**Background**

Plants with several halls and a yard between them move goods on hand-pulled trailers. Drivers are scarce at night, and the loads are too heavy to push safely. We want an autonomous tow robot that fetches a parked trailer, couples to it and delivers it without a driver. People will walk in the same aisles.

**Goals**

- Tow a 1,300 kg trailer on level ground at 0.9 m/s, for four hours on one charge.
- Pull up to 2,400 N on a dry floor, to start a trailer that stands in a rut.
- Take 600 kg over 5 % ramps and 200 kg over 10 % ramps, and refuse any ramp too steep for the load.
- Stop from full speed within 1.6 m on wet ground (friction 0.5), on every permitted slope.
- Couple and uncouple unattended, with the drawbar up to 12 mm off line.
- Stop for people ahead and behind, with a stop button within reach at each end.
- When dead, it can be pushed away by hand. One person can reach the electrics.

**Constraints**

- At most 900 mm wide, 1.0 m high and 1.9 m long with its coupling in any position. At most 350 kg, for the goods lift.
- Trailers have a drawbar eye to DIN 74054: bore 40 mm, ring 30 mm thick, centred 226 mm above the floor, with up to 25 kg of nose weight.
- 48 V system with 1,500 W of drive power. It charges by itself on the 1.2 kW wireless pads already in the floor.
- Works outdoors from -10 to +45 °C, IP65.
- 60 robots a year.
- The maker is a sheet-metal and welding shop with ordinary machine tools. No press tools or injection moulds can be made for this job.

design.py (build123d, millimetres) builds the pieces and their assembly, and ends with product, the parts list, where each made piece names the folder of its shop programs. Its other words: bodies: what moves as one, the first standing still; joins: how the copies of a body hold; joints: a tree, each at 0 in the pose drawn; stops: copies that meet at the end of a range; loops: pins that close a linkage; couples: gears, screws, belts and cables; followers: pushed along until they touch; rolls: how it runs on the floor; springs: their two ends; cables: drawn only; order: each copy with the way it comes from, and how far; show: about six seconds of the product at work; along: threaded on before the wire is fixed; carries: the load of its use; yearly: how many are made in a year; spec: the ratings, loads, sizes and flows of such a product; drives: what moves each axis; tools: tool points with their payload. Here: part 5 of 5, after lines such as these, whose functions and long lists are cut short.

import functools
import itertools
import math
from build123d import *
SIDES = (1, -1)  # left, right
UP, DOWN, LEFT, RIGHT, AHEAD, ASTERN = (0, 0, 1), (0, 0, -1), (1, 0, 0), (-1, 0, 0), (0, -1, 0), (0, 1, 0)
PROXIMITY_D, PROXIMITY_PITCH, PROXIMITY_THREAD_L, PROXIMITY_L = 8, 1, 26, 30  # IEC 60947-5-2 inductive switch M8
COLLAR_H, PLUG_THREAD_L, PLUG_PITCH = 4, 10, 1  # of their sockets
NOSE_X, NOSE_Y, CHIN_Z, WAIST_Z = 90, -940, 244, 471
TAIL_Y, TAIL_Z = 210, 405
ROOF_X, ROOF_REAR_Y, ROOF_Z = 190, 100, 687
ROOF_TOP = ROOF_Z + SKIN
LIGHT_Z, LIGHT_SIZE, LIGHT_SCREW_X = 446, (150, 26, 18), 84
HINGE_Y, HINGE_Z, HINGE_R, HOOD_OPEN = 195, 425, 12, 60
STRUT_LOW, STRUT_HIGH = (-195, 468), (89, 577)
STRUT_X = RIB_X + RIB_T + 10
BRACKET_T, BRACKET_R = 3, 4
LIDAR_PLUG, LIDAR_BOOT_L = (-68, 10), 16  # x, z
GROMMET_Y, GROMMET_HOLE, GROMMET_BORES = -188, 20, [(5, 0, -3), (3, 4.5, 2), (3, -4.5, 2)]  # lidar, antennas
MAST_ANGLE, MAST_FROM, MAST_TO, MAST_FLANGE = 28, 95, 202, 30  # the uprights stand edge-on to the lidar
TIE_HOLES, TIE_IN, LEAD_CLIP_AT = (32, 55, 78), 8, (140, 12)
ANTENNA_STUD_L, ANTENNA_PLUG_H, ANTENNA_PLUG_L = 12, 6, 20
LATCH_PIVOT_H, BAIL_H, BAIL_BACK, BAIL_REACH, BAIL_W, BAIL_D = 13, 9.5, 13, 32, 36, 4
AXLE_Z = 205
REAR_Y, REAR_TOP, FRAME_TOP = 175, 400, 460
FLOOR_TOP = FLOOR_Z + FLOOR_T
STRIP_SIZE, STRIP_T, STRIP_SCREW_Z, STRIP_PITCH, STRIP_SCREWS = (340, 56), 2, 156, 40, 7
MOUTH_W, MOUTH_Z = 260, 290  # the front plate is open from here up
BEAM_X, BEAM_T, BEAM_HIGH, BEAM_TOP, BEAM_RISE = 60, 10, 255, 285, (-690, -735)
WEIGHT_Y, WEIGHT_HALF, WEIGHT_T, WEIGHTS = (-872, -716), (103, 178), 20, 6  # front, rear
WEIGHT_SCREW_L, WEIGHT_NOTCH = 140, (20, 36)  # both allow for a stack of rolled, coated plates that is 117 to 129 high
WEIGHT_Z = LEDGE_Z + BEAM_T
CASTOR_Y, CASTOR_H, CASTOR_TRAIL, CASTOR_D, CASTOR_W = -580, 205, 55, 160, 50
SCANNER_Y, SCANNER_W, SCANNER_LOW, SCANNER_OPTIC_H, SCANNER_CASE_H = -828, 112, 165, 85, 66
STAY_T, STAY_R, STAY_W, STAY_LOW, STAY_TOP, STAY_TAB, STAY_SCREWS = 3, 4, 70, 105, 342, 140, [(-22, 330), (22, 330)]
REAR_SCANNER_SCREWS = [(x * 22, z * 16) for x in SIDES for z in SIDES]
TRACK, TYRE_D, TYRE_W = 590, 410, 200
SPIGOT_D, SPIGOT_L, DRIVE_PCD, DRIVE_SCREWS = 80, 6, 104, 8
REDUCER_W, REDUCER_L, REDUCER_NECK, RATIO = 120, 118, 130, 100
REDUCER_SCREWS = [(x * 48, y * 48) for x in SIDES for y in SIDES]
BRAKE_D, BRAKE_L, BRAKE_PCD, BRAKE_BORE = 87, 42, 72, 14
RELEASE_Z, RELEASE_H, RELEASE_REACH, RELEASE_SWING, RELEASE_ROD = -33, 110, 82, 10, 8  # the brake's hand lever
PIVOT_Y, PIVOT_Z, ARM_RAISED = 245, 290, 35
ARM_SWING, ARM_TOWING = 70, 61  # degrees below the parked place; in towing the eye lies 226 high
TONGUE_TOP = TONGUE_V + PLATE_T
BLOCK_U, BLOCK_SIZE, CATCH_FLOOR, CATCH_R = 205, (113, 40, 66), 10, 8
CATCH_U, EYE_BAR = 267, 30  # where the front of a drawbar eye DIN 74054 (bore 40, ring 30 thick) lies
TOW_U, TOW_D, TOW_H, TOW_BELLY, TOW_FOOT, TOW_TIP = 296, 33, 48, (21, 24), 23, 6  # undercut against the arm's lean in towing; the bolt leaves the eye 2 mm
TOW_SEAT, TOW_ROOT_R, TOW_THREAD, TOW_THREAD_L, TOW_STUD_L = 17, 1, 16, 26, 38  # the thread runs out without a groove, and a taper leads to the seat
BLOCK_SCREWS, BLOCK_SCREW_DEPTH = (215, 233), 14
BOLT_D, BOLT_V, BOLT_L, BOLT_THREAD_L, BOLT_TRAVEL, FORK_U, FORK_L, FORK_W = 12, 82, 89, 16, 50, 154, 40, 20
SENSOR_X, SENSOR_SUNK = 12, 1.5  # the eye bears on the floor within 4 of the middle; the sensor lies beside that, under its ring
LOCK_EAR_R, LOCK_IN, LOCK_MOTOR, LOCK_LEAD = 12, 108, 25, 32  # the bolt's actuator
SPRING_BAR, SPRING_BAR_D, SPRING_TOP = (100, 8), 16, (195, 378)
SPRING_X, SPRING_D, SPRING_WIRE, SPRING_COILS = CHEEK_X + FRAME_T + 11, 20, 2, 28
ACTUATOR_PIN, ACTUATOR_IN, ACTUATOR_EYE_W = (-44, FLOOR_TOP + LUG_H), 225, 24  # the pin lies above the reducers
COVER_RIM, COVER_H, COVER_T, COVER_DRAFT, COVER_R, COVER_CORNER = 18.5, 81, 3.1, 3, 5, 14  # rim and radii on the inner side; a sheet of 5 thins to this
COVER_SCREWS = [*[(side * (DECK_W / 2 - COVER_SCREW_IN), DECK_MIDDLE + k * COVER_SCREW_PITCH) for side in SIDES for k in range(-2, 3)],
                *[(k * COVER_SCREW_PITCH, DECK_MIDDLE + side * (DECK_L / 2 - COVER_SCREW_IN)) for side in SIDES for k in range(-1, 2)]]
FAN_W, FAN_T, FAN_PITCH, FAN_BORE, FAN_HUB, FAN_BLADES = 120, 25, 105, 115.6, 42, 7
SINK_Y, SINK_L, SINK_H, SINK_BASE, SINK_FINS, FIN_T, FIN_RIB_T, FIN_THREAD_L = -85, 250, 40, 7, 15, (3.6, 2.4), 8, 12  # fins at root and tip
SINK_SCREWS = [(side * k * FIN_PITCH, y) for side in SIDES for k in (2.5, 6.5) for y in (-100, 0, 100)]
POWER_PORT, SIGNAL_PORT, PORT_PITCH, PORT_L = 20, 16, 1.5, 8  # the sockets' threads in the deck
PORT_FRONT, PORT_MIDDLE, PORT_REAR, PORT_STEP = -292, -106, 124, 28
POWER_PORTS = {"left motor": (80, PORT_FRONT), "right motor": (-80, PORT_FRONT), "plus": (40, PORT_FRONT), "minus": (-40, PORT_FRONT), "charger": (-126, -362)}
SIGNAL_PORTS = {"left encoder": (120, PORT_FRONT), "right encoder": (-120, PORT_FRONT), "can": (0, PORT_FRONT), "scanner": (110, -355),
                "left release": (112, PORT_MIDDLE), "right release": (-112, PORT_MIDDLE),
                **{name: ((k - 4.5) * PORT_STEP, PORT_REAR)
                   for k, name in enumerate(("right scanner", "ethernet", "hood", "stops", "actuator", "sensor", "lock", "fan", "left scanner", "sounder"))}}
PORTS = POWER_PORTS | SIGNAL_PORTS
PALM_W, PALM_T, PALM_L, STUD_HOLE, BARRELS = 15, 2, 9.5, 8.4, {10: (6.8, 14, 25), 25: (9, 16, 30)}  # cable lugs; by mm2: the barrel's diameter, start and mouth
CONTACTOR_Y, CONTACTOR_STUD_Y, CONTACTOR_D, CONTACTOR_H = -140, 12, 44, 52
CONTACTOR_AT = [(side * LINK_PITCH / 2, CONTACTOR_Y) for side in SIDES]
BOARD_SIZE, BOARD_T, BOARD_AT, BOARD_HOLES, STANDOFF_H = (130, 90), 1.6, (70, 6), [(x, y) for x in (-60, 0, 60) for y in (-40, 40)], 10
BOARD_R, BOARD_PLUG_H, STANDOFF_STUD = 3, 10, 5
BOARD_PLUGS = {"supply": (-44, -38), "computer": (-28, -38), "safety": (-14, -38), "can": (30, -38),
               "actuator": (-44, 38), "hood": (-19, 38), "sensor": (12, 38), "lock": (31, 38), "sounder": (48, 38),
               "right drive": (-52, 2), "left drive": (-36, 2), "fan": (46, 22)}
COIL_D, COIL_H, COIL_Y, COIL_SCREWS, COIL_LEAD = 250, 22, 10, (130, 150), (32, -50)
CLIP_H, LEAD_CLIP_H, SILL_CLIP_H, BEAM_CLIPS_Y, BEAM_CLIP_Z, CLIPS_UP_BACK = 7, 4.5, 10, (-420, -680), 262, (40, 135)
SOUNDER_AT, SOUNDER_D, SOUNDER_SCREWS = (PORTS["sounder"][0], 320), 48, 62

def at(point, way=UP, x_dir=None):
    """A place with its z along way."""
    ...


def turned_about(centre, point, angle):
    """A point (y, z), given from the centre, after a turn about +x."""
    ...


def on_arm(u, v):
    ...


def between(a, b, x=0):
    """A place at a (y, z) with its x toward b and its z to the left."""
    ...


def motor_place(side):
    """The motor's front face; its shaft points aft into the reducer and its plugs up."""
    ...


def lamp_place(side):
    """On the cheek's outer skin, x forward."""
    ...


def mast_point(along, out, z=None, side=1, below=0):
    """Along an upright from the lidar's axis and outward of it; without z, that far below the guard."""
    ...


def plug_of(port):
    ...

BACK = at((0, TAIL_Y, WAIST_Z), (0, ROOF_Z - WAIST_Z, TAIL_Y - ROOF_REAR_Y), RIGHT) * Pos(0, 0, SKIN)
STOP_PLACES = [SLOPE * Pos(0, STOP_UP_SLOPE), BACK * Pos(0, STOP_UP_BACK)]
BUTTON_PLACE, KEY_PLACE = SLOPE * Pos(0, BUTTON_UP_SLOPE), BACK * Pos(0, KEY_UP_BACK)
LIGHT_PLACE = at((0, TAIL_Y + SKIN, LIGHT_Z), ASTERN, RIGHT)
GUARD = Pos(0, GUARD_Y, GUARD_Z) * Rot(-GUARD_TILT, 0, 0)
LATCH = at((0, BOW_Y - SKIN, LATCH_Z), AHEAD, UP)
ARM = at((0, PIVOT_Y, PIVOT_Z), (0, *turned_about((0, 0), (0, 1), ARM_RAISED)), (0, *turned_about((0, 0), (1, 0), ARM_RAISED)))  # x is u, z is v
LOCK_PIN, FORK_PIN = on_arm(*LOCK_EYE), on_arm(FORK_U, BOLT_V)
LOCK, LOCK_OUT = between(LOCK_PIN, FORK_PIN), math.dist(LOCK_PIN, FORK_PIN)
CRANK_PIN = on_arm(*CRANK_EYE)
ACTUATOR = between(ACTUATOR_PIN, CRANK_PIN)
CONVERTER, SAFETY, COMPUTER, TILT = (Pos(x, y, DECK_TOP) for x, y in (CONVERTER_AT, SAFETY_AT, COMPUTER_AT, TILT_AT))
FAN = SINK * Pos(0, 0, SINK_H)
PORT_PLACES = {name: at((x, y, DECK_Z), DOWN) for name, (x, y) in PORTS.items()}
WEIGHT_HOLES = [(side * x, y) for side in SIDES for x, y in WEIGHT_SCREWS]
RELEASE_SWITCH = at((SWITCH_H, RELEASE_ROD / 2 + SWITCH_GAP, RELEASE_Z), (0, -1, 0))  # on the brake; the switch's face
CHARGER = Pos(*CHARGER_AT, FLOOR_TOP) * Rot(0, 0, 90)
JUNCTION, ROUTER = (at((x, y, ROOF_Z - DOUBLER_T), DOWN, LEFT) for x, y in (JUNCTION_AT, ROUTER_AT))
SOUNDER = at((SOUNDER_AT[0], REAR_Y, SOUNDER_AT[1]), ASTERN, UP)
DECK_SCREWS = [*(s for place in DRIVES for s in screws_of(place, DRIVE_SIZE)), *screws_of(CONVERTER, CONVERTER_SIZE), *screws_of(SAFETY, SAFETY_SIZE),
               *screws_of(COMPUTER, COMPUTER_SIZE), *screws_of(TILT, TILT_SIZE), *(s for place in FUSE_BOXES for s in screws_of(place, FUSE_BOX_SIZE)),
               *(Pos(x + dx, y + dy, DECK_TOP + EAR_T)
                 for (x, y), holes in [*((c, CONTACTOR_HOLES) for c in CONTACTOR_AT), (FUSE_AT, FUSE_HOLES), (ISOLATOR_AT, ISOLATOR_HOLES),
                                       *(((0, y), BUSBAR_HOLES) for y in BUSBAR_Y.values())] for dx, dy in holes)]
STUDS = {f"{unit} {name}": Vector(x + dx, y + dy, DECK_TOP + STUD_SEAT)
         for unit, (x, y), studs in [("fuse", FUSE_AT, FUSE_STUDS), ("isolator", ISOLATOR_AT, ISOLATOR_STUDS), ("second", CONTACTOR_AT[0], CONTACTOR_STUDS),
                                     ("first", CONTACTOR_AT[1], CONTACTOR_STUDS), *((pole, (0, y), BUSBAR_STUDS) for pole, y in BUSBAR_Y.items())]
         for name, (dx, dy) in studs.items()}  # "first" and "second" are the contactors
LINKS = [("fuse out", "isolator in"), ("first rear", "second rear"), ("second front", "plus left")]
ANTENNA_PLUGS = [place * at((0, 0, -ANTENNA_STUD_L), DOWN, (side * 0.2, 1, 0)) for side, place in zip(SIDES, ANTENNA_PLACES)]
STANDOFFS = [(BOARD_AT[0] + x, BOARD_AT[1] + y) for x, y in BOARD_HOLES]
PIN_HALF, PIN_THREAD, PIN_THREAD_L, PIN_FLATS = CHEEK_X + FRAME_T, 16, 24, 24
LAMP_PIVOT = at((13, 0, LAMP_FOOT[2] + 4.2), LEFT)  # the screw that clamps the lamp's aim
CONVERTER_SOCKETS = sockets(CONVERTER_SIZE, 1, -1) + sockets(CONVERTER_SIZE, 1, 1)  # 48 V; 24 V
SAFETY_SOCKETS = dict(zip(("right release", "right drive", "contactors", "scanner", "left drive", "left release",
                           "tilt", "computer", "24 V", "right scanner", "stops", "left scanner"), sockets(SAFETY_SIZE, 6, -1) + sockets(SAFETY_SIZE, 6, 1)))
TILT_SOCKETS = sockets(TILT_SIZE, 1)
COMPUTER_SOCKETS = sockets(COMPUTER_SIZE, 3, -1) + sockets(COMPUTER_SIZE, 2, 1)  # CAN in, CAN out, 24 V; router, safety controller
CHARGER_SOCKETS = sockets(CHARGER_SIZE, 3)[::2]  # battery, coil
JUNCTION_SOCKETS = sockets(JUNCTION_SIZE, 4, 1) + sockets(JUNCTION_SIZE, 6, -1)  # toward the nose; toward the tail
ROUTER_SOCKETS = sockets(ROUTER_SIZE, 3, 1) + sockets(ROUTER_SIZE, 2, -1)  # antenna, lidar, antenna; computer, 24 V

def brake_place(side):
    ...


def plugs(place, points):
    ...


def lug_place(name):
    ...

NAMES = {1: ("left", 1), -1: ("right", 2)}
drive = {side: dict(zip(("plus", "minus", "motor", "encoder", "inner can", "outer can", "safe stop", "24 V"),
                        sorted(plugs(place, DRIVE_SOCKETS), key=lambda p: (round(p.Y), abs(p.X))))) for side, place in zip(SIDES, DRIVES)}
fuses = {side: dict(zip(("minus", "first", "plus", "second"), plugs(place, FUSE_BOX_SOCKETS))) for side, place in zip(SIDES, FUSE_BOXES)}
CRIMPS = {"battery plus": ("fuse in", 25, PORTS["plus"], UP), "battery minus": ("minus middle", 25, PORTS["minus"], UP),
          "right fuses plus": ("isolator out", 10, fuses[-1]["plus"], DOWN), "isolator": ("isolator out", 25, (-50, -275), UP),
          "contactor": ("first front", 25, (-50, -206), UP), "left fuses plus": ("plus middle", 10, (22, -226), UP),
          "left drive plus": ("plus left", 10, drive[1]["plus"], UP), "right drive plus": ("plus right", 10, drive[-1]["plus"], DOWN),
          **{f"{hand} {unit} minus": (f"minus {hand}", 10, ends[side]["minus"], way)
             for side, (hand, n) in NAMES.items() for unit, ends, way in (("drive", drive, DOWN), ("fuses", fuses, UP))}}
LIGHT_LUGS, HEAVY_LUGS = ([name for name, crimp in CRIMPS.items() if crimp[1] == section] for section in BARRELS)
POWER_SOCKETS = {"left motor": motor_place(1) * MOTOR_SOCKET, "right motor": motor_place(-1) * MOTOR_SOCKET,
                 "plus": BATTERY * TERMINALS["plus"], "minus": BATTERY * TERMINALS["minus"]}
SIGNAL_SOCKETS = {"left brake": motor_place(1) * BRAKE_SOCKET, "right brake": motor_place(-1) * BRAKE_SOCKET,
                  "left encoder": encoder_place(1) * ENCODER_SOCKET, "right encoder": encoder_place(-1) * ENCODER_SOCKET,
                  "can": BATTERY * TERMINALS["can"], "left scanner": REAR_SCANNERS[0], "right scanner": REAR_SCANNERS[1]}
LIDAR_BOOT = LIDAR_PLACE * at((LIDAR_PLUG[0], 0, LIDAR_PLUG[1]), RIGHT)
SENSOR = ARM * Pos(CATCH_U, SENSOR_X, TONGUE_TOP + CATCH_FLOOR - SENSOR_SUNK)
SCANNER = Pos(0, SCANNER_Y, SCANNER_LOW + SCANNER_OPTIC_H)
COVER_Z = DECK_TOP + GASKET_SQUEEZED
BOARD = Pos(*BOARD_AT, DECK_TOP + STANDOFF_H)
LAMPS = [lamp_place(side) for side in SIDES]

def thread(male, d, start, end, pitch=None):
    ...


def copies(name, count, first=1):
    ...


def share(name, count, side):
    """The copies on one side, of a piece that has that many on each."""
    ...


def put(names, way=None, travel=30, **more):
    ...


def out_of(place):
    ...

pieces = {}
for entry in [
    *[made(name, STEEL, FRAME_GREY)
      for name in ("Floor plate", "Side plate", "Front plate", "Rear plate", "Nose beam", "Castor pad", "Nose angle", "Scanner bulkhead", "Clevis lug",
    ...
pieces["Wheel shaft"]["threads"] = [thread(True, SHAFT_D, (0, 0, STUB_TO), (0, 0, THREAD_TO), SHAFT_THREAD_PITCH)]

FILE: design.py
pieces["Pivot pin"]["threads"] = [thread(True, PIN_THREAD, (0, 0, PIN_HALF + 3.5), (0, 0, PIN_HALF + PIN_THREAD_L))]
pieces["Tow pin"]["threads"] = [thread(True, TOW_THREAD, (0, 0, TOW_THREAD_L - TOW_STUD_L), (0, 0, -TOW_STUD_L))]
pieces["Catch block"]["threads"] = [thread(False, PROXIMITY_D, (CATCH_U, SENSOR_X, 0), (CATCH_U, SENSOR_X, CATCH_FLOOR), PROXIMITY_PITCH),
                                    *[thread(False, 8, (u, 0, 0), (u, 0, BLOCK_SCREW_DEPTH)) for u in BLOCK_SCREWS]]

hood = [*(f"{name}-1" for name in ("Hood spine", "Hood cheek left", "Hood cheek right", "Hood flank left", "Hood flank right", "Roof doubler", "Hood rest",
                                   "Latch keeper", "Start button", "Key switch",
                                   "Work light", "Lidar plate", "Lidar base", "Lidar window", "Lidar cap", "Lidar boot", "Lidar screw", "Roof grommet",
                                   "Mast upright left", "Mast upright right", "Guard plate", "Edge trim", "Junction box", "Router")),
        *(copy for count, names in {2: ("Hood rib", "Slope rib", "Hinge screw", "Hinge shim", "Hinge nut", "Upper strut spacer", "Upper strut pin", "Strut nut",
                                        "Stop disc", "Stop button body", "Lamp housing", "Amber lens", "Red lens", "Light screw", "Light nut", "Antenna",
                                        "Antenna nut", "Antenna plug", "Lead clip", "Aiming screw"),
                                    3: ("Keeper screw", "Keeper nut"),
                                    4: ("Operator nut", "Lamp screw", "Lamp nut", "Lidar plate screw", "Mast screw", "Guard screw", "Guard nut", "Cable tie"),
                                    8: ("Roof screw",)}.items()
          for name in names for copy in copies(name, count)), *copies("Cable clip", 6, 3)]
bodies = {
    "frame": ["Floor plate-1"],
    "castor fork": ["Castor fork-1"], "castor wheel": ["Castor wheel-1"],
    "arm": ["Tongue-1", "Crank-1", "Crank-2", "Pivot tube-1", "Spring bar-1", "Pivot bush-1", "Pivot bush-2", "Catch block-1", "Block screw-1", "Block screw-2",
            "Tow pin-1", "Tow nut-1", "Bolt bush-1", "Drawbar sensor-1", "Sensor nut-1",
            "Actuator pin-2", "Pin nut-3", "Actuator pin-3", "Pin nut-1", "Spring anchor-2", "Spring anchor-4"],
    "bolt": ["Lock bolt-1", "Fork head-1", "Fork pin-1", "Fork clip-1"], "lock": ["Lock housing-1"], "lock rod": ["Lock rod-1"],
    "actuator": ["Actuator housing-1"], "actuator rod": ["Actuator rod-1"],
    "hood": hood, "latch lever": ["Latch lever-1"], "latch bail": ["Latch bail-1"], "front stop": ["Stop button head-1"], "rear stop": ["Stop button head-2"],
    "start button": ["Start button cap-1"], "fan": ["Fan rotor-1"],
}
joints = [
    {"name": "castor swivel", "type": "hinge", "on": "frame", "moves": "castor fork", "at": [0, CASTOR_Y, CASTOR_H - 18], "axis": UP},
    {"name": "castor wheel", "type": "hinge", "on": "castor fork", "moves": "castor wheel", "at": [0, CASTOR_Y + CASTOR_TRAIL, CASTOR_D / 2], "axis": LEFT},
    {"name": "coupling", "type": "hinge", "on": "frame", "moves": "arm", "at": [0, PIVOT_Y, PIVOT_Z], "axis": LEFT, "range": [-ARM_SWING, 0]},
    {"name": "bolt", "type": "slide", "on": "arm", "moves": "bolt", "at": [0, *on_arm(BLOCK_U, BOLT_V)], "axis": ARM.x_axis.direction,
     "range": [-BOLT_TRAVEL, 0]},
    {"name": "lock swing", "type": "hinge", "on": "arm", "moves": "lock", "at": [0, *LOCK_PIN], "axis": LEFT},
    {"name": "lock stroke", "type": "slide", "on": "lock", "moves": "lock rod", "at": [0, *FORK_PIN], "axis": LOCK.x_axis.direction},
    {"name": "actuator swing", "type": "hinge", "on": "frame", "moves": "actuator", "at": [0, *ACTUATOR_PIN], "axis": LEFT},
    {"name": "actuator stroke", "type": "slide", "on": "actuator", "moves": "actuator rod", "at": [0, *CRANK_PIN], "axis": ACTUATOR.x_axis.direction},
    {"name": "hood", "type": "hinge", "on": "frame", "moves": "hood", "at": [0, HINGE_Y, HINGE_Z], "axis": RIGHT, "range": [0, HOOD_OPEN],
     "after": {"latch": 110}},
    {"name": "latch", "type": "hinge", "on": "frame", "moves": "latch lever", "at": (LATCH * Pos(0, 0, LATCH_PIVOT_H)).position, "axis": RIGHT,
     "range": [0, 110], "holds_by": ["Latch base-1", "Latch lever-1"]},  # past centre, and locked
    {"name": "bail", "type": "hinge", "on": "latch lever", "moves": "latch bail", "at": (LATCH * Pos(-BAIL_BACK, 0, BAIL_H)).position, "axis": LEFT,
     "range": [0, 150]},
    *[{"name": name, "type": "slide", "on": "hood", "moves": name, "at": place.position, "axis": -out_of(place), "range": [0, 4],
       "holds_by": [f"Stop button body-{n}", f"Stop button head-{n}"]}
      for n, name, place in zip((1, 2), ("front stop", "rear stop"), STOP_PLACES)],
    {"name": "start button", "type": "slide", "on": "hood", "moves": "start button", "at": BUTTON_PLACE.position, "axis": -out_of(BUTTON_PLACE),
     "range": [0, 2], "holds_by": ["Start button-1", "Start button cap-1"]},  # it springs back
    {"name": "fan", "type": "hinge", "on": "frame", "moves": "fan", "at": FAN.position, "axis": DOWN},
]
loops = [{"between": ["lock rod", "bolt"], "at": [0, *FORK_PIN], "axis": LEFT}, {"between": ["actuator rod", "arm"], "at": [0, *CRANK_PIN], "axis": LEFT}]
couples = []
drives = [  # neither actuator has a brake: their screws lock themselves
    {"joint": "coupling", "by": ["Actuator housing-1", "Actuator rod-1"], "rated": 195, "peak": 195, "speed": 12, "brake": True},  # 3000 N on a lever of 65 mm at least
    {"joint": "bolt", "by": ["Lock housing-1", "Lock rod-1"], "rated": 145, "peak": 145, "speed": 20, "brake": True}]
# Screws, studs and sockets in tapped holes and weld nuts that have no patch are set in medium threadlocker; either also seals those that pass through
# the deck plate. Other nuts are self-locking.
# The flanges of reducers and bearing housings, and the rubber mounts under the deck, are bedded in sealant. Neither film is drawn
joins = [
    *[[a, b, "weld"] for a, b in [  # MAG fillets on the frame, TIG on the stainless pieces
        *[(side, plate) for side in copies("Side plate", 2) for plate in ("Floor plate-1", "Front plate-1", "Rear plate-1")], ("Floor plate-1", "Rear plate-1"),
        ("Floor plate-1", "Front plate-1"),
        *[(beam, plate) for beam in copies("Nose beam", 2) for plate in ("Front plate-1", "Castor pad-1", "Nose angle-1", "Scanner bulkhead-1", "Battery tray-1")],
        *zip(copies("Weight ledge", 2), copies("Nose beam", 2)), *zip(copies("Hinge nut", 2), copies("Hood rib", 2)),
        *[(lug, "Floor plate-1") for lug in copies("Clevis lug", 2)], *[(plate, "Rear plate-1") for plate in copies("Pivot bracket", 2)],
        *[(crank, other) for crank in copies("Crank", 2) for other in ("Tongue-1", "Pivot tube-1", "Spring bar-1")],
        *[pair for hand in ("left", "right")
          for pair in ((f"Hood cheek {hand}-1", "Hood spine-1"), (f"Hood flank {hand}-1", "Hood spine-1"), (f"Hood cheek {hand}-1", f"Hood flank {hand}-1"),
                       (f"Skirt front {hand}-1", f"Skirt rear {hand}-1"), (f"Skirt front {hand}-1", "Bumper band-1"),
                       (f"Skirt front {hand}-1", "Latch panel-1"))],
        *[(stiffener, "Hood spine-1") for stiffener in (*copies("Hood rib", 2), *copies("Slope rib", 2), "Roof doubler-1")],
        *[(rib, "Roof doubler-1") for rib in copies("Slope rib", 2)]]],
    *[[nut, "Scanner stay-1", "press"] for nut in ("Bumper clinch nut-1", *copies("Stay clinch nut", 2))], ["Bolt bush-1", "Catch block-1", "press"],
    ["Edge trim-1", "Guard plate-1", "clamp"], ["Roof grommet-1", "Hood spine-1", "snap"], ["Isolator grommet-1", "Deck cover-1", "snap"],
    ["Fork clip-1", "Fork head-1", "clamp"], ["Sill clip-1", "Front plate-1", "glue"],
    *[[clip, "Nose beam-1", "glue"] for clip in copies("Cable clip", 2)], *[[clip, "Hood spine-1", "glue"] for clip in copies("Cable clip", 6, 3)],
]
for side, (hand, n) in NAMES.items():
    bodies[f"{hand} wheel"] = [f"{name}-{n}"
                               for name in ("Wheel shaft", "Shaft nut", "Bearing cone", "Reducer output", "Rim", "Tyre band",
                                            "Tyre", "Locking assembly")] + [f"Bearing cone-{n + 2}"]
    bodies[f"{hand} rotor"] = [f"{name}-{n}" for name in ("Motor rotor", "Reducer input", "Brake disc", "Encoder hub")]
    bodies[f"{hand} brake lever"] = [f"Brake lever-{n}"]
    bodies[f"{hand} strut rod"], bodies[f"{hand} strut tube"] = [f"Gas spring rod-{n}"], [f"Gas spring tube-{n}"]
    joints += [
        {"name": f"{hand} wheel", "type": "hinge", "on": "frame", "moves": f"{hand} wheel", "at": [side * TRACK / 2, 0, AXLE_Z], "axis": LEFT},
        {"name": f"{hand} rotor", "type": "hinge", "on": "frame", "moves": f"{hand} rotor", "at": motor_place(side).position, "axis": ASTERN},
        {"name": f"{hand} brake release", "type": "hinge", "on": "frame", "moves": f"{hand} brake lever",
         "at": (brake_place(side) * Pos(0, 0, RELEASE_Z)).position, "axis": RIGHT, "range": [0, RELEASE_SWING],
         "holds_by": [f"Brake body-{n}", f"Brake lever-{n}"]},  # its spring and latch lie inside the brake
        {"name": f"{hand} strut swing", "type": "hinge", "on": "frame", "moves": f"{hand} strut rod", "at": [side * STRUT_X, *STRUT_LOW], "axis": LEFT},
        {"name": f"{hand} strut stroke", "type": "slide", "on": f"{hand} strut rod", "moves": f"{hand} strut tube", "at": [side * STRUT_X, *STRUT_HIGH],
         "axis": between(STRUT_LOW, STRUT_HIGH).x_axis.direction}]
    loops.append({"between": [f"{hand} strut tube", "hood"], "at": [side * STRUT_X, *STRUT_HIGH], "axis": LEFT})
    couples.append({"follows": f"{hand} rotor", "drive": f"{hand} wheel", "ratio": side * RATIO, "between": [f"Reducer input-{n}", f"Reducer output-{n}"],
                    "unit": True})
    drives.append({"joint": f"{hand} wheel", "by": [f"Motor stator-{n}", f"Motor rotor-{n}"], "rated": 150, "peak": 320, "speed": 252, "brake": True})  # 1.7 N m x 100 x 0.88; 0.9 m/s
    joins += [
        [f"Tyre band-{n}", f"Rim-{n}", "press"],  # up to the lip; any spare tyre fits the seat
        [f"Tyre-{n}", f"Tyre band-{n}", "glue"],  # vulcanised on by the tyre's maker
        [f"Locking assembly-{n}", f"Wheel shaft-{n}", "clamp"], [f"Locking assembly-{n}", f"Rim-{n}", "clamp"],  # its own screws, drawn as one with it, pull the tapers tight
        *[[f"Bearing cup-{k}", f"Bearing housing-{n}", "press"] for k in (n, n + 2)], *[[f"Bearing cone-{k}", f"Wheel shaft-{n}", "press"] for k in (n, n + 2)],
        [f"Shaft seal-{n}", f"Bearing housing-{n}", "press"],
        [f"Encoder hub-{n}", f"Motor rotor-{n}", "clamp"], [f"Reducer input-{n}", f"Motor rotor-{n}", "clamp"],
        [f"Pivot bush-{n}", "Pivot tube-1", "press"], [f"Hinge bush-{n}", f"Side plate-{n}", "press"], [f"Battery pad-{n}", f"Battery bar-{n}", "glue"],
        [f"Lead clip-{n}", f"Mast upright {hand}-1", "glue"],
        *[[nut, f"{wing}-{n}", "press"] for nut, wing in zip(share("Inner clinch nut", 5, side), 3 * ["Fender"] + 2 * ["Outrigger"])],
        *[[nut, f"{wing}-{n}", "clamp"] for nut, wing in zip(share("Clip nut", 3, side), ["Outrigger", "Fender", "Fender"])],
        *[[tie, f"Mast upright {hand}-1", "tie"] for tie in share("Cable tie", 2, side)]]


def drive_steps(side):
    """Motor, brake and encoder go on the reducer, and the shaft into its bearings, on the bench."""
    (hand, n), outward, inward = NAMES[side], (side, 0, 0), (-side, 0, 0)
    return [
        {"group": f"{hand} gear motor", "steps": [
            put([f"Reducer case-{n}", f"Reducer input-{n}", f"Reducer output-{n}"]), put([f"Motor stator-{n}", f"Motor rotor-{n}"], AHEAD, 45),
            put(share("Motor screw", 4, side), AHEAD, 110),
            put([f"Brake body-{n}", f"Brake disc-{n}", f"Brake lever-{n}"], AHEAD, 70), put(share("Brake screw", 3, side), AHEAD, 60),
            put(f"Release switch-{n}", LEFT), put(f"Switch nut-{n}", LEFT),
            put([f"Encoder case-{n}", f"Encoder hub-{n}"], AHEAD), put(share("Encoder screw", 2, side), AHEAD)]},
        put(f"@{hand} gear motor", path=[[-side * 6, 0, 0], [0, 0, 350]]), put(share("Reducer screw", len(REDUCER_SCREWS), side), outward),
        {"group": f"{hand} hub", "steps": [
            put(f"Bearing housing-{n}"), put([f"Bearing cup-{n}", f"Bearing cone-{n}"], outward, 40), put(f"Shaft seal-{n}", outward),
            put(f"Wheel shaft-{n}", outward, 230),
            put([f"Bearing cup-{n + 2}", f"Bearing cone-{n + 2}"], inward, 135), put(f"Shaft nut-{n}", inward, 115)]},
        put(f"@{hand} hub", outward, 115), put(share("Drive screw", DRIVE_SCREWS, side), outward, 120)]


def wing_steps(name, side, inner, outer):
    """A fender or outrigger with its share of the nuts and screws."""
    (hand, n), outward, inward = NAMES[side], (side, 0, 0), (-side, 0, 0)
    group = f"{hand} {name.lower()}"
    return [{"group": group, "steps": [put(f"{name}-{n}"), put(share("Inner clinch nut", 5, side)[inner], outward, 10),
                                       put(share("Clip nut", 3, side)[outer], DOWN)]},
            put(f"@{group}", outward, 50), put(share("Wing screw", 5, side)[inner], inward)]

def wheel_steps(side):
    (hand, n), outward, inward = NAMES[side], (side, 0, 0), (-side, 0, 0)
    return [{"group": f"{hand} wheel", "steps": [put(f"Rim-{n}"), put([f"Tyre band-{n}", f"Tyre-{n}"], inward, 210)]},
            put(f"@{hand} wheel", outward, 200), put(f"Locking assembly-{n}", outward, 100)]


def through(place, screws, nuts, travel=16):
    """Screws from outside, nuts from inside."""
    return [put(screws, out_of(place), travel), put(nuts, -out_of(place), 15)]


ARM_UP, ARM_OUT = out_of(ARM), ARM.x_axis.direction
order = [
    put("Floor plate-1"), put(copies("Clevis lug", 2), UP), put("Side plate-1", LEFT), put("Side plate-2", RIGHT), put("Front plate-1", AHEAD),
    put("Rear plate-1", ASTERN),
    put(copies("Pivot bracket", 2), ASTERN), put(copies("Nose beam", 2), AHEAD), put("Castor pad-1", DOWN), put("Scanner bulkhead-1", DOWN, 100),
    put("Nose angle-1", AHEAD, 60), put(["Battery tray-1", *copies("Weight ledge", 2)], UP, 90), put(copies("Cable clip", 2), RIGHT),
    put("Sill clip-1", UP, 160),
    put("Service strip-1", AHEAD), put(copies("Strip screw", STRIP_SCREWS), AHEAD),
    put("Charging coil-1", DOWN), put(copies("Coil screw", 4), DOWN, 40), put("Charger-1", UP, 340), put(copies("Charger screw", 4), UP, 50),
    put("Sounder-1", ASTERN), put(copies("Sounder screw", 2), ASTERN),
    *[put([f"Rear scanner case-{n}", f"Rear scanner optic-{n}"], ASTERN) for n in (1, 2)], put(copies("Rear scanner screw", 2 * len(REAR_SCANNER_SCREWS)), AHEAD),
    *[step for side in SIDES for step in wing_steps("Outrigger", side, slice(3, 5), slice(0, 1)) + drive_steps(side)],
    put(["Actuator housing-1", "Actuator rod-1"], path=[[0, 0, 42], [0, -126, 31], [0, 0, 200]]), put("Actuator pin-1", LEFT, 60), put("Pin nut-2", RIGHT),
    put(["Castor plate-1", "Castor seal-1", "Castor fork-1", "Castor wheel-1"], DOWN), put(copies("Castor screw", 4), DOWN, 18),
    {"group": "arm", "steps": [
        put("Pivot tube-1"), put("Crank-1", LEFT, 60), put("Crank-2", RIGHT, 60), put("Spring bar-1", LEFT, 110), put("Tongue-1", ARM_UP + ARM_OUT, 90),
        put("Pivot bush-1", LEFT), put("Pivot bush-2", RIGHT),
        put("Catch block-1", ARM_UP), put(copies("Block screw", 2), -ARM_UP), put("Tow pin-1", ARM_UP, 40), put("Tow nut-1", -ARM_UP),
        put("Drawbar sensor-1", -ARM_UP, 40), put("Sensor nut-1", -ARM_UP),
        put("Bolt bush-1", -ARM_OUT), put("Lock bolt-1", -ARM_OUT, 100), put("Fork head-1", -ARM_OUT),
        put(["Lock housing-1", "Lock rod-1"], ARM_UP, 60), put("Actuator pin-3", LEFT, 60), put("Pin nut-1", RIGHT, 25),
        put(["Fork pin-1", "Fork clip-1"], LEFT, 40, turn={"at": [0, *FORK_PIN], "axis": LEFT, "angle": 60})]},
    put("@arm", ASTERN, 120), put("Pivot pin-1", RIGHT, 190), put("Pivot nut-1", LEFT), put("Actuator pin-2", LEFT, 60), put("Pin nut-3", RIGHT),
    put("Tension spring-1", LEFT), put("Tension spring-2", RIGHT), put(copies("Spring anchor", 2), LEFT, 35), put(copies("Spring anchor", 2, 3), RIGHT, 35),
    {"group": "stay", "steps": [put("Scanner stay-1"), put("Bumper clinch nut-1", ASTERN, 10), put(copies("Stay clinch nut", 2), AHEAD, 10)]},
    put("@stay", path=[[0, -5, 0], [0, 0, -240]]), put(copies("Stay screw", 2), ASTERN),
    put(["Scanner case-1", "Scanner optic-1"], path=[[0, -4, 0], [0, 0, 200]]), put(copies("Scanner screw", 4), ASTERN),
    *[put(weight, UP) for weight in copies("Counterweight", WEIGHTS)], put(copies("Weight screw", len(WEIGHT_HOLES)), UP, WEIGHT_SCREW_L + 10),
    *[step for side in SIDES for step in wing_steps("Fender", side, slice(0, 3), slice(1, 3)) + wheel_steps(side)],
    put(copies("Battery pillar", 4), UP), put(copies("Pillar screw", 4), DOWN), put("Battery-1", UP, 220),
    *[step for n in (1, 2) for step in ({"group": f"bar {n}", "steps": [put(f"Battery bar-{n}"), put(f"Battery pad-{n}", DOWN)]}, put(f"@bar {n}", UP))],
    put(copies("Pillar screw", 4, 5), UP),
    put(copies("Power plug", 2) + copies("Signal plug", 2), UP, 220), put([*copies("Power plug", 2, 3), "Signal plug-5"], LEFT),
    *[put(f"Signal plug-{n + 2}", path=[[0, 0, 20], [side * 30, 0, 0], [0, 0, 240]]) for side, (hand, n) in NAMES.items()],
    put(copies("Signal plug", 2, 6), path=[[0, -20, 0], [0, 0, 330]]),
    put(copies("Deck bar", 2), UP), put(copies("Bar screw", 4) + copies("Rubber mount", 4), UP),
    {"group": "deck", "steps": [
        put("Deck plate-1"), put([*copies("Power socket", len(POWER_PORTS)), *copies("Signal socket", len(SIGNAL_PORTS)), "Vent plug-1", "Heat sink-1"], DOWN),
        put(copies("Sink screw", len(SINK_SCREWS)), DOWN, 50), put(["Fan frame-1", "Fan rotor-1"], DOWN), put("Fan guard-1", DOWN),
        put(copies("Fan screw", 4), DOWN, 40),
        put([*copies("Servo drive", 2), *copies("Contactor", 2), *copies("Fuse box", 2), "Main fuse-1", "Isolator-1", "Converter-1",
             "Safety controller-1", "Tilt sensor-1", "Computer-1", *copies("Standoff", len(STANDOFFS))], UP, 110),
        *[put([f"Busbar foot-{n}", f"Busbar-{n}"], UP, 110) for n in (1, 2)],
        put(copies("Deck screw", len(DECK_SCREWS)), UP, 110), put("IO board-1", UP, 110), put(copies("Board screw", len(STANDOFFS)), UP),
        put(copies("Copper link", len(LINKS)), UP),
        *[put([copy for copy, name in zip(copies("Cable lug", len(LIGHT_LUGS)), LIGHT_LUGS) if CRIMPS[name][3] == way], UP) for way in (DOWN, UP)],
        put(copies("Heavy cable lug", len(HEAVY_LUGS)), UP), put(copies("Stud nut", len(STUDS)), UP)]},
    put("@deck", UP, 90), put(copies("Mount screw", 4), UP, 110), put("Deck gasket-1", UP, 110),
    {"group": "cover", "steps": [put("Deck cover-1"), put("Isolator grommet-1", UP)]}, put("@cover", UP, 110),
    *[put(copies(name, len(COVER_SCREWS)), UP, 100) for name in ("Cover spacer", "Cover screw")],
    put(copies("Deck power plug", 4) + copies("Deck signal plug", 3), path=[[0, 0, -70], [0, -80, 0], [550, 0, 0]]),  # in through the frame's mouth
    put(["Deck power plug-5", "Deck signal plug-4"], path=[[0, 0, -70], [550, 0, 0]]),
    *[put(copies("Deck signal plug", count, first), path=[[0, 0, -20], [0, REAR_Y + 4 - y, 0], [0, 0, 250]])  # in over the rear plate
      for count, first, y in ((2, 5, PORT_MIDDLE), (len(SIGNAL_PORTS) - 6, 7, PORT_REAR))],
    put("Hood buffer-1", UP), put("Hinge bush-2", LEFT), put("Hinge bush-1", RIGHT),
    {"group": "skirt", "steps": [put("Skirt front left-1"), put("Skirt rear left-1", LEFT), put(["Bumper band-1", "Latch panel-1"], AHEAD),
                                 put("Skirt front right-1", RIGHT), put("Skirt rear right-1", RIGHT)]},
    put("@skirt", AHEAD, 1100), put("Skirt screw-3", AHEAD),
    *[put(names, (side, 0, 0)) for side, (hand, n) in NAMES.items() for names in (f"Skirt washer-{n}", [f"Skirt screw-{n}", *share("Flank screw", 2, side)])],
    put(["Latch base-1", "Latch lever-1", "Latch bail-1"], AHEAD), put(copies("Latch screw", 2), AHEAD, aside={"Latch lever-1": [0, -60, 0]}),  # the lever is swung open for its screws
    {"group": "hood", "steps": [
        put("Hood spine-1"), put(["Roof doubler-1", *copies("Hood rib", 2)], (0, -0.5, -1), 60), put(copies("Slope rib", 2), DOWN, 60),
        put("Hinge nut-1", LEFT), put("Hinge nut-2", RIGHT),
        put("Hood flank left-1", LEFT), put("Hood flank right-1", RIGHT), put("Hood cheek left-1", LEFT), put("Hood cheek right-1", RIGHT),
        put("Hood rest-1", ASTERN), put("Latch keeper-1", AHEAD),
        *through(LATCH, copies("Keeper screw", 3), copies("Keeper nut", 3)),
        *[step for n, place in zip((1, 2), STOP_PLACES)
          for step in (put(f"Stop disc-{n}", out_of(place)), *through(place, [f"Stop button body-{n}", f"Stop button head-{n}"], f"Operator nut-{n}", 50))],
        *through(BUTTON_PLACE, ["Start button-1", "Start button cap-1"], "Operator nut-3", 50), *through(KEY_PLACE, "Key switch-1", "Operator nut-4", 50),
        *[step for n, side, place in zip((1, 2), SIDES, LAMPS)
          for step in (put([f"Lamp housing-{n}", f"Amber lens-{n}", f"Red lens-{n}"], out_of(place)), put(f"Aiming screw-{n}", out_of(place * LAMP_PIVOT), 10),
                       *through(place, share("Lamp screw", 2, side), share("Lamp nut", 2, side), 13))],
        put("Work light-1", ASTERN), *through(LIGHT_PLACE, copies("Light screw", 2), copies("Light nut", 2)), put("Roof grommet-1", UP),
        {"group": "lidar", "steps": [put("Lidar plate-1"), put(["Lidar base-1", "Lidar window-1", "Lidar cap-1", "Lidar boot-1"], UP), put("Lidar screw-1", DOWN)]},
        put("@lidar", UP), put(copies("Lidar plate screw", 4), DOWN),
        put(["Mast upright left-1", "Mast upright right-1"], UP), put(copies("Mast screw", 4), UP),
        put("Guard plate-1", UP), *through(GUARD, copies("Guard screw", 4), copies("Guard nut", 4)),
        *through(GUARD, copies("Antenna", 2), copies("Antenna nut", 2), 20), put(copies("Antenna plug", 2), -out_of(GUARD), 15),
        put(copies("Lead clip", 2), UP),
        put("Edge trim-1", in_place="wound"),  # pushed on along the edge
        put(copies("Cable tie", 4), in_place="tied"), put(copies("Cable clip", 6, 3), -out_of(BACK), 20), put(["Junction box-1", "Router-1"], DOWN),
        put(copies("Roof screw", 8), DOWN),
        *[step for side, (hand, n) in NAMES.items() for step in (
            put(f"Upper strut spacer-{n}", (side, 0, 0)), put([f"Gas spring rod-{n}", f"Gas spring tube-{n}"], (side, 0, 0)),
            put(f"Upper strut pin-{n}", (side, 0, 0)), put(f"Strut nut-{n}", (-side, 0, 0)))]]},
    put("@hood", UP, 480, aside={"Latch bail-1": [0, -30, 0]}),  # hung open, with the latch undone
    put(copies("Hinge shim", 2), DOWN, 60),
    *[put(f"Hinge screw-{n}", path=[[-side * 40, 0, 0], [0, 0, -45], [0, 200, 0]]) for side, (hand, n) in NAMES.items()],
    *[step for side, (hand, n) in NAMES.items() for step in (
        put(f"Lower strut spacer-{n}", path=[[0, 0, 20], [side * 45, 0, 0], [0, -85, 0], [0, 0, -400]]),
        put(f"Lower strut pin-{n}", path=[[side * 45, 0, 0], [0, -85, 0], [0, 0, -400]]))],
]


# ======== Cables

def route(body, d, *corners):
    """Straight runs between the corners, with bends of a little over three diameters."""
    corners = [Vector(corner) for corner in corners]
    ways = [(b - a).normalized() for a, b in zip(corners, corners[1:])]
    points = [(corners[0], ways[0])]
    for corner, a, b in zip(corners[1:], ways, ways[1:]):
        setback = BEND_RADII * d * math.tan(math.radians(a.get_angle(b) / 2))
        points += [(corner - a * setback, a), (corner + b * setback, b)]
    points.append((corners[-1], ways[-1]))
    return [[body, point, way] for k, (point, way) in enumerate(points) if k == 0 or (point - points[k - 1][0]).length > 0.5]


def cable(d, *corners, colour="black", body="frame", before=(), after=()):
    return {"d": d, "finish": f"{colour} rubber", "through": [*before, *route(body, d, *corners), *after]}


def level(point, z):
    return (*tuple(point)[:2], z)


def arch(a, z, b, *between):
    """From one upright plug to another, at the height z."""
    return [a, level(a, z), *[(*point, z) for point in between], level(b, z), b]


def inside(port):
    """The back of a socket, in the electrics box."""
    return behind(PORT_PLACES[port], PORT_L)


def below(port):
    """Where the lead leaves a plug under the deck."""
    return behind(PORT_PLACES[port], -COLLAR_H - plug_of(port)[2])


def plug_on(unit):
    """Where the lead leaves a unit's plug."""
    return behind((POWER_SOCKETS | SIGNAL_SOCKETS)[unit], -COLLAR_H - plug_of(unit)[2])


def from_lug(name, out=0):
    """On the axis of a lug's barrel, that far beyond its mouth."""
    d, _, mouth = BARRELS[CRIMPS[name][1]]
    return (lug_place(name) * Pos(mouth + out, 0, d / 2)).position


def lugged(name, end, colour):
    """Level from a lug, and down into an upright plug."""
    return cable(9 if name in HEAVY_LUGS else 6, from_lug(name), level(end, from_lug(name).Z), end, colour=colour)


def from_battery(name, d, out, y, colour):
    """Round the battery's rear corner and in through the frame's mouth."""
    start, end = plug_on(name), below(name)
    return cable(d, start, (out, start.Y, start.Z), (out, y, start.Z), (end.X, y, start.Z), level(end, start.Z), end, colour=colour)


def over_hinge(port, z, *corners):
    """From a rear plug, in a hanging loop past the hood's hinge, and up the inside of its back."""
    x, y = PORTS[port]
    frame = [["frame", below(port), DOWN], ["frame", [x, (y + HINGE_Y) / 2, LOOP_Z], ASTERN]]
    return cable(5, (x, HINGE_Y + 2, HINGE_Z + 15), *up_the_back(x, z, HINGE_Y + 2), *corners, body="hood", before=frame)


def up_the_back(x, z, y):
    """Parallel to the hood's back from where that crosses y, to the height z."""
    run = (TAIL_Y - ROOF_REAR_Y) / (ROOF_Z - WAIST_Z)
    return [(x, y, WAIST_Z + (TAIL_Y - BACK_GAP - y) / run), (x, TAIL_Y - BACK_GAP - (z - WAIST_Z) * run, z)]


def behind(place, depth):
    return (place * Pos(0, 0, -depth)).position


BEND_RADII, LOOP_Z, BACK_GAP, WINDOW_RUN = 3.15, REAR_TOP + 8, CLIP_H / out_of(BACK).Y, 267
CEILING = COVER_Z + COVER_H - COVER_T - 4
SILL_RUN = MOUTH_Z + SILL_CLIP_H
UPPER_RUN, LOWER_RUN = ROOF_Z - 54, ROOF_Z - 66  # under the roof
converter, computer, tilt = plugs(CONVERTER, CONVERTER_SOCKETS), plugs(COMPUTER, COMPUTER_SOCKETS), plugs(TILT, TILT_SOCKETS)
safety = dict(zip(SAFETY_SOCKETS, plugs(SAFETY, SAFETY_SOCKETS.values())))
charger, junction, router = plugs(CHARGER, CHARGER_SOCKETS), plugs(JUNCTION, JUNCTION_SOCKETS), plugs(ROUTER, ROUTER_SOCKETS)
board = {name: (BOARD * Pos(x, y, BOARD_T + BOARD_PLUG_H)).position for name, (x, y) in BOARD_PLUGS.items()}
coil_x, coil_back, coil_run = CONTACTOR_AT[0][0], CONTACTOR_Y + CONTACTOR_D / 2, CONTACTOR_Y + CONTACTOR_D / 2 + 14
key_from, key_to = inside("stops") + Vector(0, -4, 0), inside("can") + Vector(4, 0, 0)

# Rails
#   48 V, 100 A: battery, main fuse, isolator and two contactors in series, on 25 mm2 and copper links, to the plus busbar; then 10 mm2 to each
#     servo drive (20 A, 50 A peak), and back by the minus busbar.
#   48 V ahead of the contactors: right fuse box, on 100 mm of 10 mm2. Fuses of 30 A for the charger (22 A, on 4 mm2) and 15 A for the converter (on 1.5 mm2).
#   48 V behind the contactors: left fuse box, likewise. Fuses of 5 A for the arm's actuator and 2 A for the bolt's.
#   24 V, 12 A: converter, I/O board, and through its fuses computer, safety controller, the drives' logic and brakes, hood, fan, sensor and sounder.
#     With every consumer on it gives 145 W; the wheel motors and the actuators take nothing from it.
# Consumers
#   Each motor and its brake: own servo drive, by a hybrid cable; the brake's pair goes on from the motor's second plug. The drives limit the pull to 2,400 N.
#   Each encoder: own servo drive, which commutates by it and hands the second channel to the safety controller in its "safe stop" cable.
#   Stop buttons (two NC channels each) and start button: junction box, "stops" cable, safety controller. At a stop the drives ramp down within the tyres' grip;
#     then the controller takes their torque off, which drops the brakes, and opens both contactors, which leaves both actuators dead. Logic and encoders stay on.
#   Each brake's hand release: its switch, own plug, safety controller. Unless both switches see their levers down, the contactors stay open, and the sounder warns.
#   Tilt sensor: safety controller. The brakes hold only what the two tyres grip, and downhill the trailer's push takes weight off them. So the trailer may weigh
#     1,300 kg on slopes to 2 %, 700 kg to 5 % and 250 kg to 10 %: with friction 0.5 (wet), rolling resistance 1.5 % and no nose weight, it then stops from 0.9 m/s in 1.4 m.
#     Its weight is taken from the drives' current at each start. The controller stops the robot where a slope begins that is too steep for it, uphill too.
#   Key: junction box, "stops" cable, and across the box to the battery's key input; it switches the battery off.
#   The three safety scanners: supply, two outputs and data at the safety controller, which picks their fields by speed and way, and allows 0.3 m/s astern.
#     It hands the rear scanners' distances on to the computer.
#   Lidar: power and data from the router. Antennas: router. Router: Ethernet to the computer, 24 V from the junction box.
#   Lamps and work light: transistors of the I/O board, "hood" cable, junction box. Fan, drawbar sensor and sounder: I/O board.
#   Each actuator: its own driver, with 48 V from the left fuse box; two transistors of the I/O board give the way, and the board reads its potentiometer.
#   CAN: battery, left drive, right drive, computer, I/O board.
cables = [  # in the electrics box, 48 V
    lugged("battery plus", inside("plus"), "red"), lugged("battery minus", inside("minus"), "black"), lugged("right fuses plus", fuses[-1]["plus"], "red"),
    cable(9, from_lug("isolator"), from_lug("isolator", 8), (-52, -252, 558), (-50, -212, 558), from_lug("contactor", 8), from_lug("contactor"), colour="red"),
    cable(6, from_lug("left fuses plus"), from_lug("left fuses plus", 8), (44, -235, 550), level(fuses[1]["plus"], 550), fuses[1]["plus"], colour="red"),
    *[lugged(f"{hand} {unit} {pole}", ends[side][pole], colour) for side, (hand, n) in NAMES.items()
      for unit, ends, pole, colour in (("drive", drive, "plus", "red"), ("drive", drive, "minus", "black"), ("fuses", fuses, "minus", "black"))],
    cable(8, *arch(fuses[-1]["second"], 536, inside("charger")), colour="red"),
    cable(5, fuses[-1]["first"], level(fuses[-1]["first"], 526), (-136, -215, 526), (-136, -105, 526), level(converter[0], 547), converter[0], colour="red"),
    cable(4, *arch(fuses[1]["first"], 523, inside("lock"), (136, -250), (136, 85)), colour="red"),
    cable(4, *arch(fuses[1]["second"], 528, inside("actuator"), (131, -225), (131, 70)), colour="red"),
    # in the electrics box, 24 V and signals
    cable(4, *arch(converter[1], 539, board["supply"]), colour="grey"), cable(4, *arch(board["computer"], 546, computer[2]), colour="grey"),
    cable(4, *arch(board["safety"], 549, safety["24 V"]), colour="grey"),
    cable(4, *arch(board["left drive"], 555, drive[1]["24 V"], (124, -12)), colour="grey"),
    cable(4, *arch(board["right drive"], 550, drive[-1]["24 V"], (-20, -70)), colour="grey"),
    cable(4, *arch(inside("can"), CEILING - 2, drive[1]["outer can"], (55, -258)), colour="violet"),
    cable(4, *arch(drive[1]["inner can"], 556, drive[-1]["inner can"], (40, -110), (-40, -110)), colour="violet"),
    cable(4, *arch(drive[-1]["outer can"], 557, computer[0]), colour="violet"), cable(4, *arch(computer[1], 560, board["can"]), colour="violet"),
    cable(4, *arch(safety["left drive"], 549, drive[1]["safe stop"]), colour="yellow"),
    cable(4, *arch(safety["right drive"], 562, drive[-1]["safe stop"]), colour="yellow"),
    *[cable(3, *arch(safety[name], 545, inside(name)), colour="yellow") for name in ("left release", "right release")],
    cable(4, *arch(safety["contactors"], 549, (coil_x, coil_run, 522)), (coil_x, coil_back, 522), colour="yellow"),
    cable(4, *[(x, y, 508) for x, y in ((coil_x, coil_back), (coil_x, coil_run), (-coil_x, coil_run), (-coil_x, coil_back))], colour="yellow"),
    cable(4, *arch(safety["computer"], 555, computer[4]), colour="green"),
    cable(3, *arch(safety["tilt"], 555, tilt[0], (-8, -45)), colour="yellow"),
    cable(5, *arch(safety["scanner"], CEILING - 2, inside("scanner"), (132, -160), (132, -320)), colour="yellow"),
    cable(4, *arch(safety["right scanner"], CEILING, inside("right scanner"), (-40, 85)), colour="yellow"),
    cable(4, *arch(safety["left scanner"], CEILING, inside("left scanner")), colour="yellow"),
    cable(4, *arch(safety["stops"], 550, inside("stops"), (86, -20), (66, 60)), colour="yellow"),
    cable(3, key_from, level(key_from, 502), (-3, 70, 502), (0, -225, 502), level(key_to, 502), key_to, colour="grey"),
    cable(5, *arch(computer[3], 551, inside("ethernet")), colour="green"), cable(5, *arch(board["hood"], 536, inside("hood")), colour="grey"),
    *[cable(4, *arch(board[name], z, inside(name) + Vector(0, -4, 0)), colour="grey")
      for name, z in (("actuator", 543), ("sensor", 543), ("lock", 536), ("fan", 543), ("sounder", 536))],
    # in the frame
    from_battery("plus", 9, 285, -375, "red"), from_battery("minus", 9, 285, -375, "black"), from_battery("can", 5, 255, -385, "violet"),
    cable(7, *arch((*COIL_LEAD, FLOOR_TOP + 6), 205, charger[1])),
    cable(10, charger[0], level(charger[0], SILL_RUN), *[(x, PORTS["charger"][1], SILL_RUN) for x in (0, -60)], level(below("charger"), 370), below("charger")),
    cable(5, below("scanner"), level(below("scanner"), 405), *[(BEAM_X - CLIP_H, PORTS["scanner"][1], z) for z in (360, BEAM_CLIP_Z)],
          *arch((BEAM_X - CLIP_H, -737, BEAM_CLIP_Z), (STAY_TOP + WEIGHT_Z) / 2, behind(SCANNER, -SCANNER_CASE_H - 10)), colour="yellow"),
    *[cable(5, below(name), level(below(name), 350), *[(plug_on(name).X, 105, z) for z in (280, plug_on(name).Z)], plug_on(name), colour="yellow")
      for name in ("left scanner", "right scanner")],
    cable(4, below("sounder"), level(below("sounder"), SOUNDER_AT[1]), SOUNDER.position),
    cable(4, below("fan"), level(below("fan"), 422), (40, 30, 422), (40, SINK_Y + FAN_W / 2, 422)),
    cable(6, below("actuator"), level(below("actuator"), 380), (0, 140, 350), (0, 140, 325),
          after=[["actuator", (ACTUATOR * Pos(130, 42)).position, -ACTUATOR.x_axis.direction]]),
    cable(4, *[(LOCK_LEAD, *on_arm(u, v)) for u, v in ((-26, 8), (-22, BOLT_V))], (LOCK * Pos(16, 0, LOCK_LEAD)).position, body="arm",
          before=route("frame", 4, below("lock"), level(below("lock"), 320), (LOCK_LEAD, 145, WINDOW_RUN), (LOCK_LEAD, REAR_Y + 5, WINDOW_RUN))),
    cable(4, *[(0, *on_arm(u, v)) for u, v in ((0, -28), (40, -28), (SPRING_BAR[0], -8), (CATCH_U - 60, -4))], (SENSOR_X, *on_arm(CATCH_U, -4)),
          behind(SENSOR, PROXIMITY_L), body="arm",
          before=route("frame", 4, below("sensor"), level(below("sensor"), 300), (0, 152, WINDOW_RUN), (0, REAR_Y + 5, WINDOW_RUN))),
    # in the hood
    over_hinge("ethernet", UPPER_RUN, (-70, 0, UPPER_RUN), level(router[3], UPPER_RUN), router[3]),
    over_hinge("hood", LOWER_RUN, level(junction[4], LOWER_RUN), junction[4]), over_hinge("stops", LOWER_RUN, level(junction[5], LOWER_RUN), junction[5]),
    cable(4, *arch(junction[6], UPPER_RUN, router[4]), body="hood"),
    cable(4, behind(KEY_PLACE, 42), behind(KEY_PLACE, 56), level(junction[7], behind(KEY_PLACE, 56).Z), junction[7], body="hood"),
    cable(4, behind(STOP_PLACES[1], 41), behind(STOP_PLACES[1], 52), (20, 40, LOWER_RUN), level(junction[8], LOWER_RUN), junction[8], body="hood"),
    cable(4, LIGHT_PLACE.position, (0, HINGE_Y, LIGHT_Z), (0, HINGE_Y, LIGHT_Z + 24), (45, *up_the_back(0, 530, HINGE_Y)[1][1:]),
          up_the_back(45, LOWER_RUN, HINGE_Y)[1], level(junction[9], LOWER_RUN), junction[9], body="hood"),
    cable(4, behind(STOP_PLACES[0], 41), behind(STOP_PLACES[0], 62), (junction[1].X, -380, LOWER_RUN), level(junction[1], LOWER_RUN), junction[1], body="hood"),
    cable(4, behind(BUTTON_PLACE, 42), behind(BUTTON_PLACE, 60), (junction[2].X, -280, LOWER_RUN), level(junction[2], LOWER_RUN), junction[2], body="hood"),
    cable(5, behind(LIDAR_BOOT, -LIDAR_BOOT_L), behind(LIDAR_BOOT, -48), (-92, -218, ROOF_TOP + 6), (-50, -202, ROOF_TOP + 8), (-24, -196, ROOF_TOP + 20),
          *arch((0, GROMMET_Y - 3, ROOF_TOP + 20), UPPER_RUN, router[1]), body="hood"),
]
for side, (hand, n) in NAMES.items():
    motor, encoder, brake, lamp = f"{hand} motor", f"{hand} encoder", f"{hand} brake", lamp_place(side)
    brake_lead = brake_place(side) * Rot(0, 0, -side * 45) * at((BRAKE_D / 2, 0, -20), LEFT)
    antenna_lead = ANTENNA_PLUGS[n - 1] * at((ANTENNA_PLUG_L, 0, ANTENNA_PLUG_H), LEFT)
    release, switch = f"{hand} release", brake_place(side) * RELEASE_SWITCH
    down, foot = MAST_TO - 4, ROOF_TOP + BRACKET_T + LEAD_CLIP_H
    cables += [
        cable(9, *arch(drive[side]["motor"], 556, inside(motor)), colour="orange"), cable(9, *arch(below(motor), 385, plug_on(motor)), colour="orange"),
        cable(4, brake_lead.position, *arch(behind(brake_lead, -20), 310, plug_on(brake)), colour="orange"),
        cable(3, behind(switch, PROXIMITY_L), *arch(behind(switch, PROXIMITY_L + 12), 405, below(release)), colour="yellow"),
        cable(6, *arch(drive[side]["encoder"], 547, inside(encoder)), colour="green"),
        cable(6, below(encoder), level(below(encoder), 305), level(plug_on(encoder), 283), plug_on(encoder), colour="green"),
        cable(4, lamp.position, behind(lamp, 25), (side * 130, -300, LOWER_RUN), (side * 45, -160, LOWER_RUN), level(junction[3 if side > 0 else 0], LOWER_RUN),
              junction[3 if side > 0 else 0], body="hood"),
        cable(3, antenna_lead.position, behind(antenna_lead, -15), mast_point(down - 16, 8, behind(antenna_lead, -45).Z, side),
              mast_point(down, 6, ROOF_TOP + TIE_HOLES[-1] + 9, side), mast_point(down, 6, ROOF_TOP + 24, side), mast_point(down - 14, LEAD_CLIP_AT[1], foot, side),
              mast_point(MAST_FROM - 12, LEAD_CLIP_AT[1], foot, side),
              *arch((side * 4.5, GROMMET_Y + 2, ROOF_TOP + 13), UPPER_RUN + 3, router[2 if side > 0 else 0]), body="hood")]

PULL = (0, *turned_about((0, 0), (1, 0), ARM_TOWING))  # the arm is drawn parked, so the trailer's level pull is turned with it

product = {
    "name": "Autonomous tow robot",
    "yearly": 60,
    "pieces": pieces, "bodies": bodies, "joins": joins, "joints": joints, "loops": loops, "couples": couples, "drives": drives, "order": order,
    "cables": cables,
    "followers": [{"joint": "bail", "between": ["Latch bail-1", "Latch keeper-1", "Latch panel-1", "Hood spine-1"], "toward": -1}],  # its spring lays it against the nose
    "stops": [{"joint": "hood", "at": 0, "between": ["Hood rest-1", "Hood buffer-1"]},
              {"joint": "hood", "at": HOOD_OPEN, "between": ["Gas spring tube-1", "Gas spring rod-1"]}],
    "springs": [{"copy": f"Tension spring-{n}", "from": ["frame", [side * SPRING_X, *SPRING_TOP]], "to": ["arm", [side * SPRING_X, *on_arm(*SPRING_BAR)]]}
                for side, (hand, n) in NAMES.items()],
    "rolls": {"along": AHEAD, "wheels": [["left wheel", "Tyre-1"], ["right wheel", "Tyre-2"], ["castor wheel", "Castor wheel-1"]]},
    "tools": [{"on": "Catch block-1", "at": [0, *on_arm(CATCH_U, TONGUE_TOP + CATCH_FLOOR + EYE_BAR / 2)], "payload_kg": 25}],  # the drawbar's nose weight; the 1,300 kg roll on their own wheels
    "carries": [{"on": ["Catch block-1"], "newtons": 250}, {"on": ["Tow pin-1"], "newtons": 1460, "way": PULL}],  # the drives' rated pull
    "show": [{"move": {"coupling": -ARM_SWING, "bolt": -BOLT_TRAVEL}, "seconds": 1.4}, {"move": {"roll": -500, "castor swivel": 180}, "seconds": 1.4},
             {"move": {"coupling": -ARM_TOWING}, "seconds": 0.6}, {"move": {"bolt": 0}, "seconds": 0.6}, {"light": True, "seconds": 0.2},
             {"move": {"roll": -200, "castor swivel": 0}, "seconds": 0.9}, {"move": {"roll": 900}, "seconds": 1.7}],
    "spec": {"grams": 300000, "size": [800, None, None], "volts": 48, "watts": 1500, "ip": 65,
             "loads": [{"on": "Tow pin-1", "newtons": 2400, "way": PULL, "at": [0, *on_arm(TOW_U, TONGUE_TOP + CATCH_FLOOR + EYE_BAR / 2)]}]},  # where the tyres slip
}
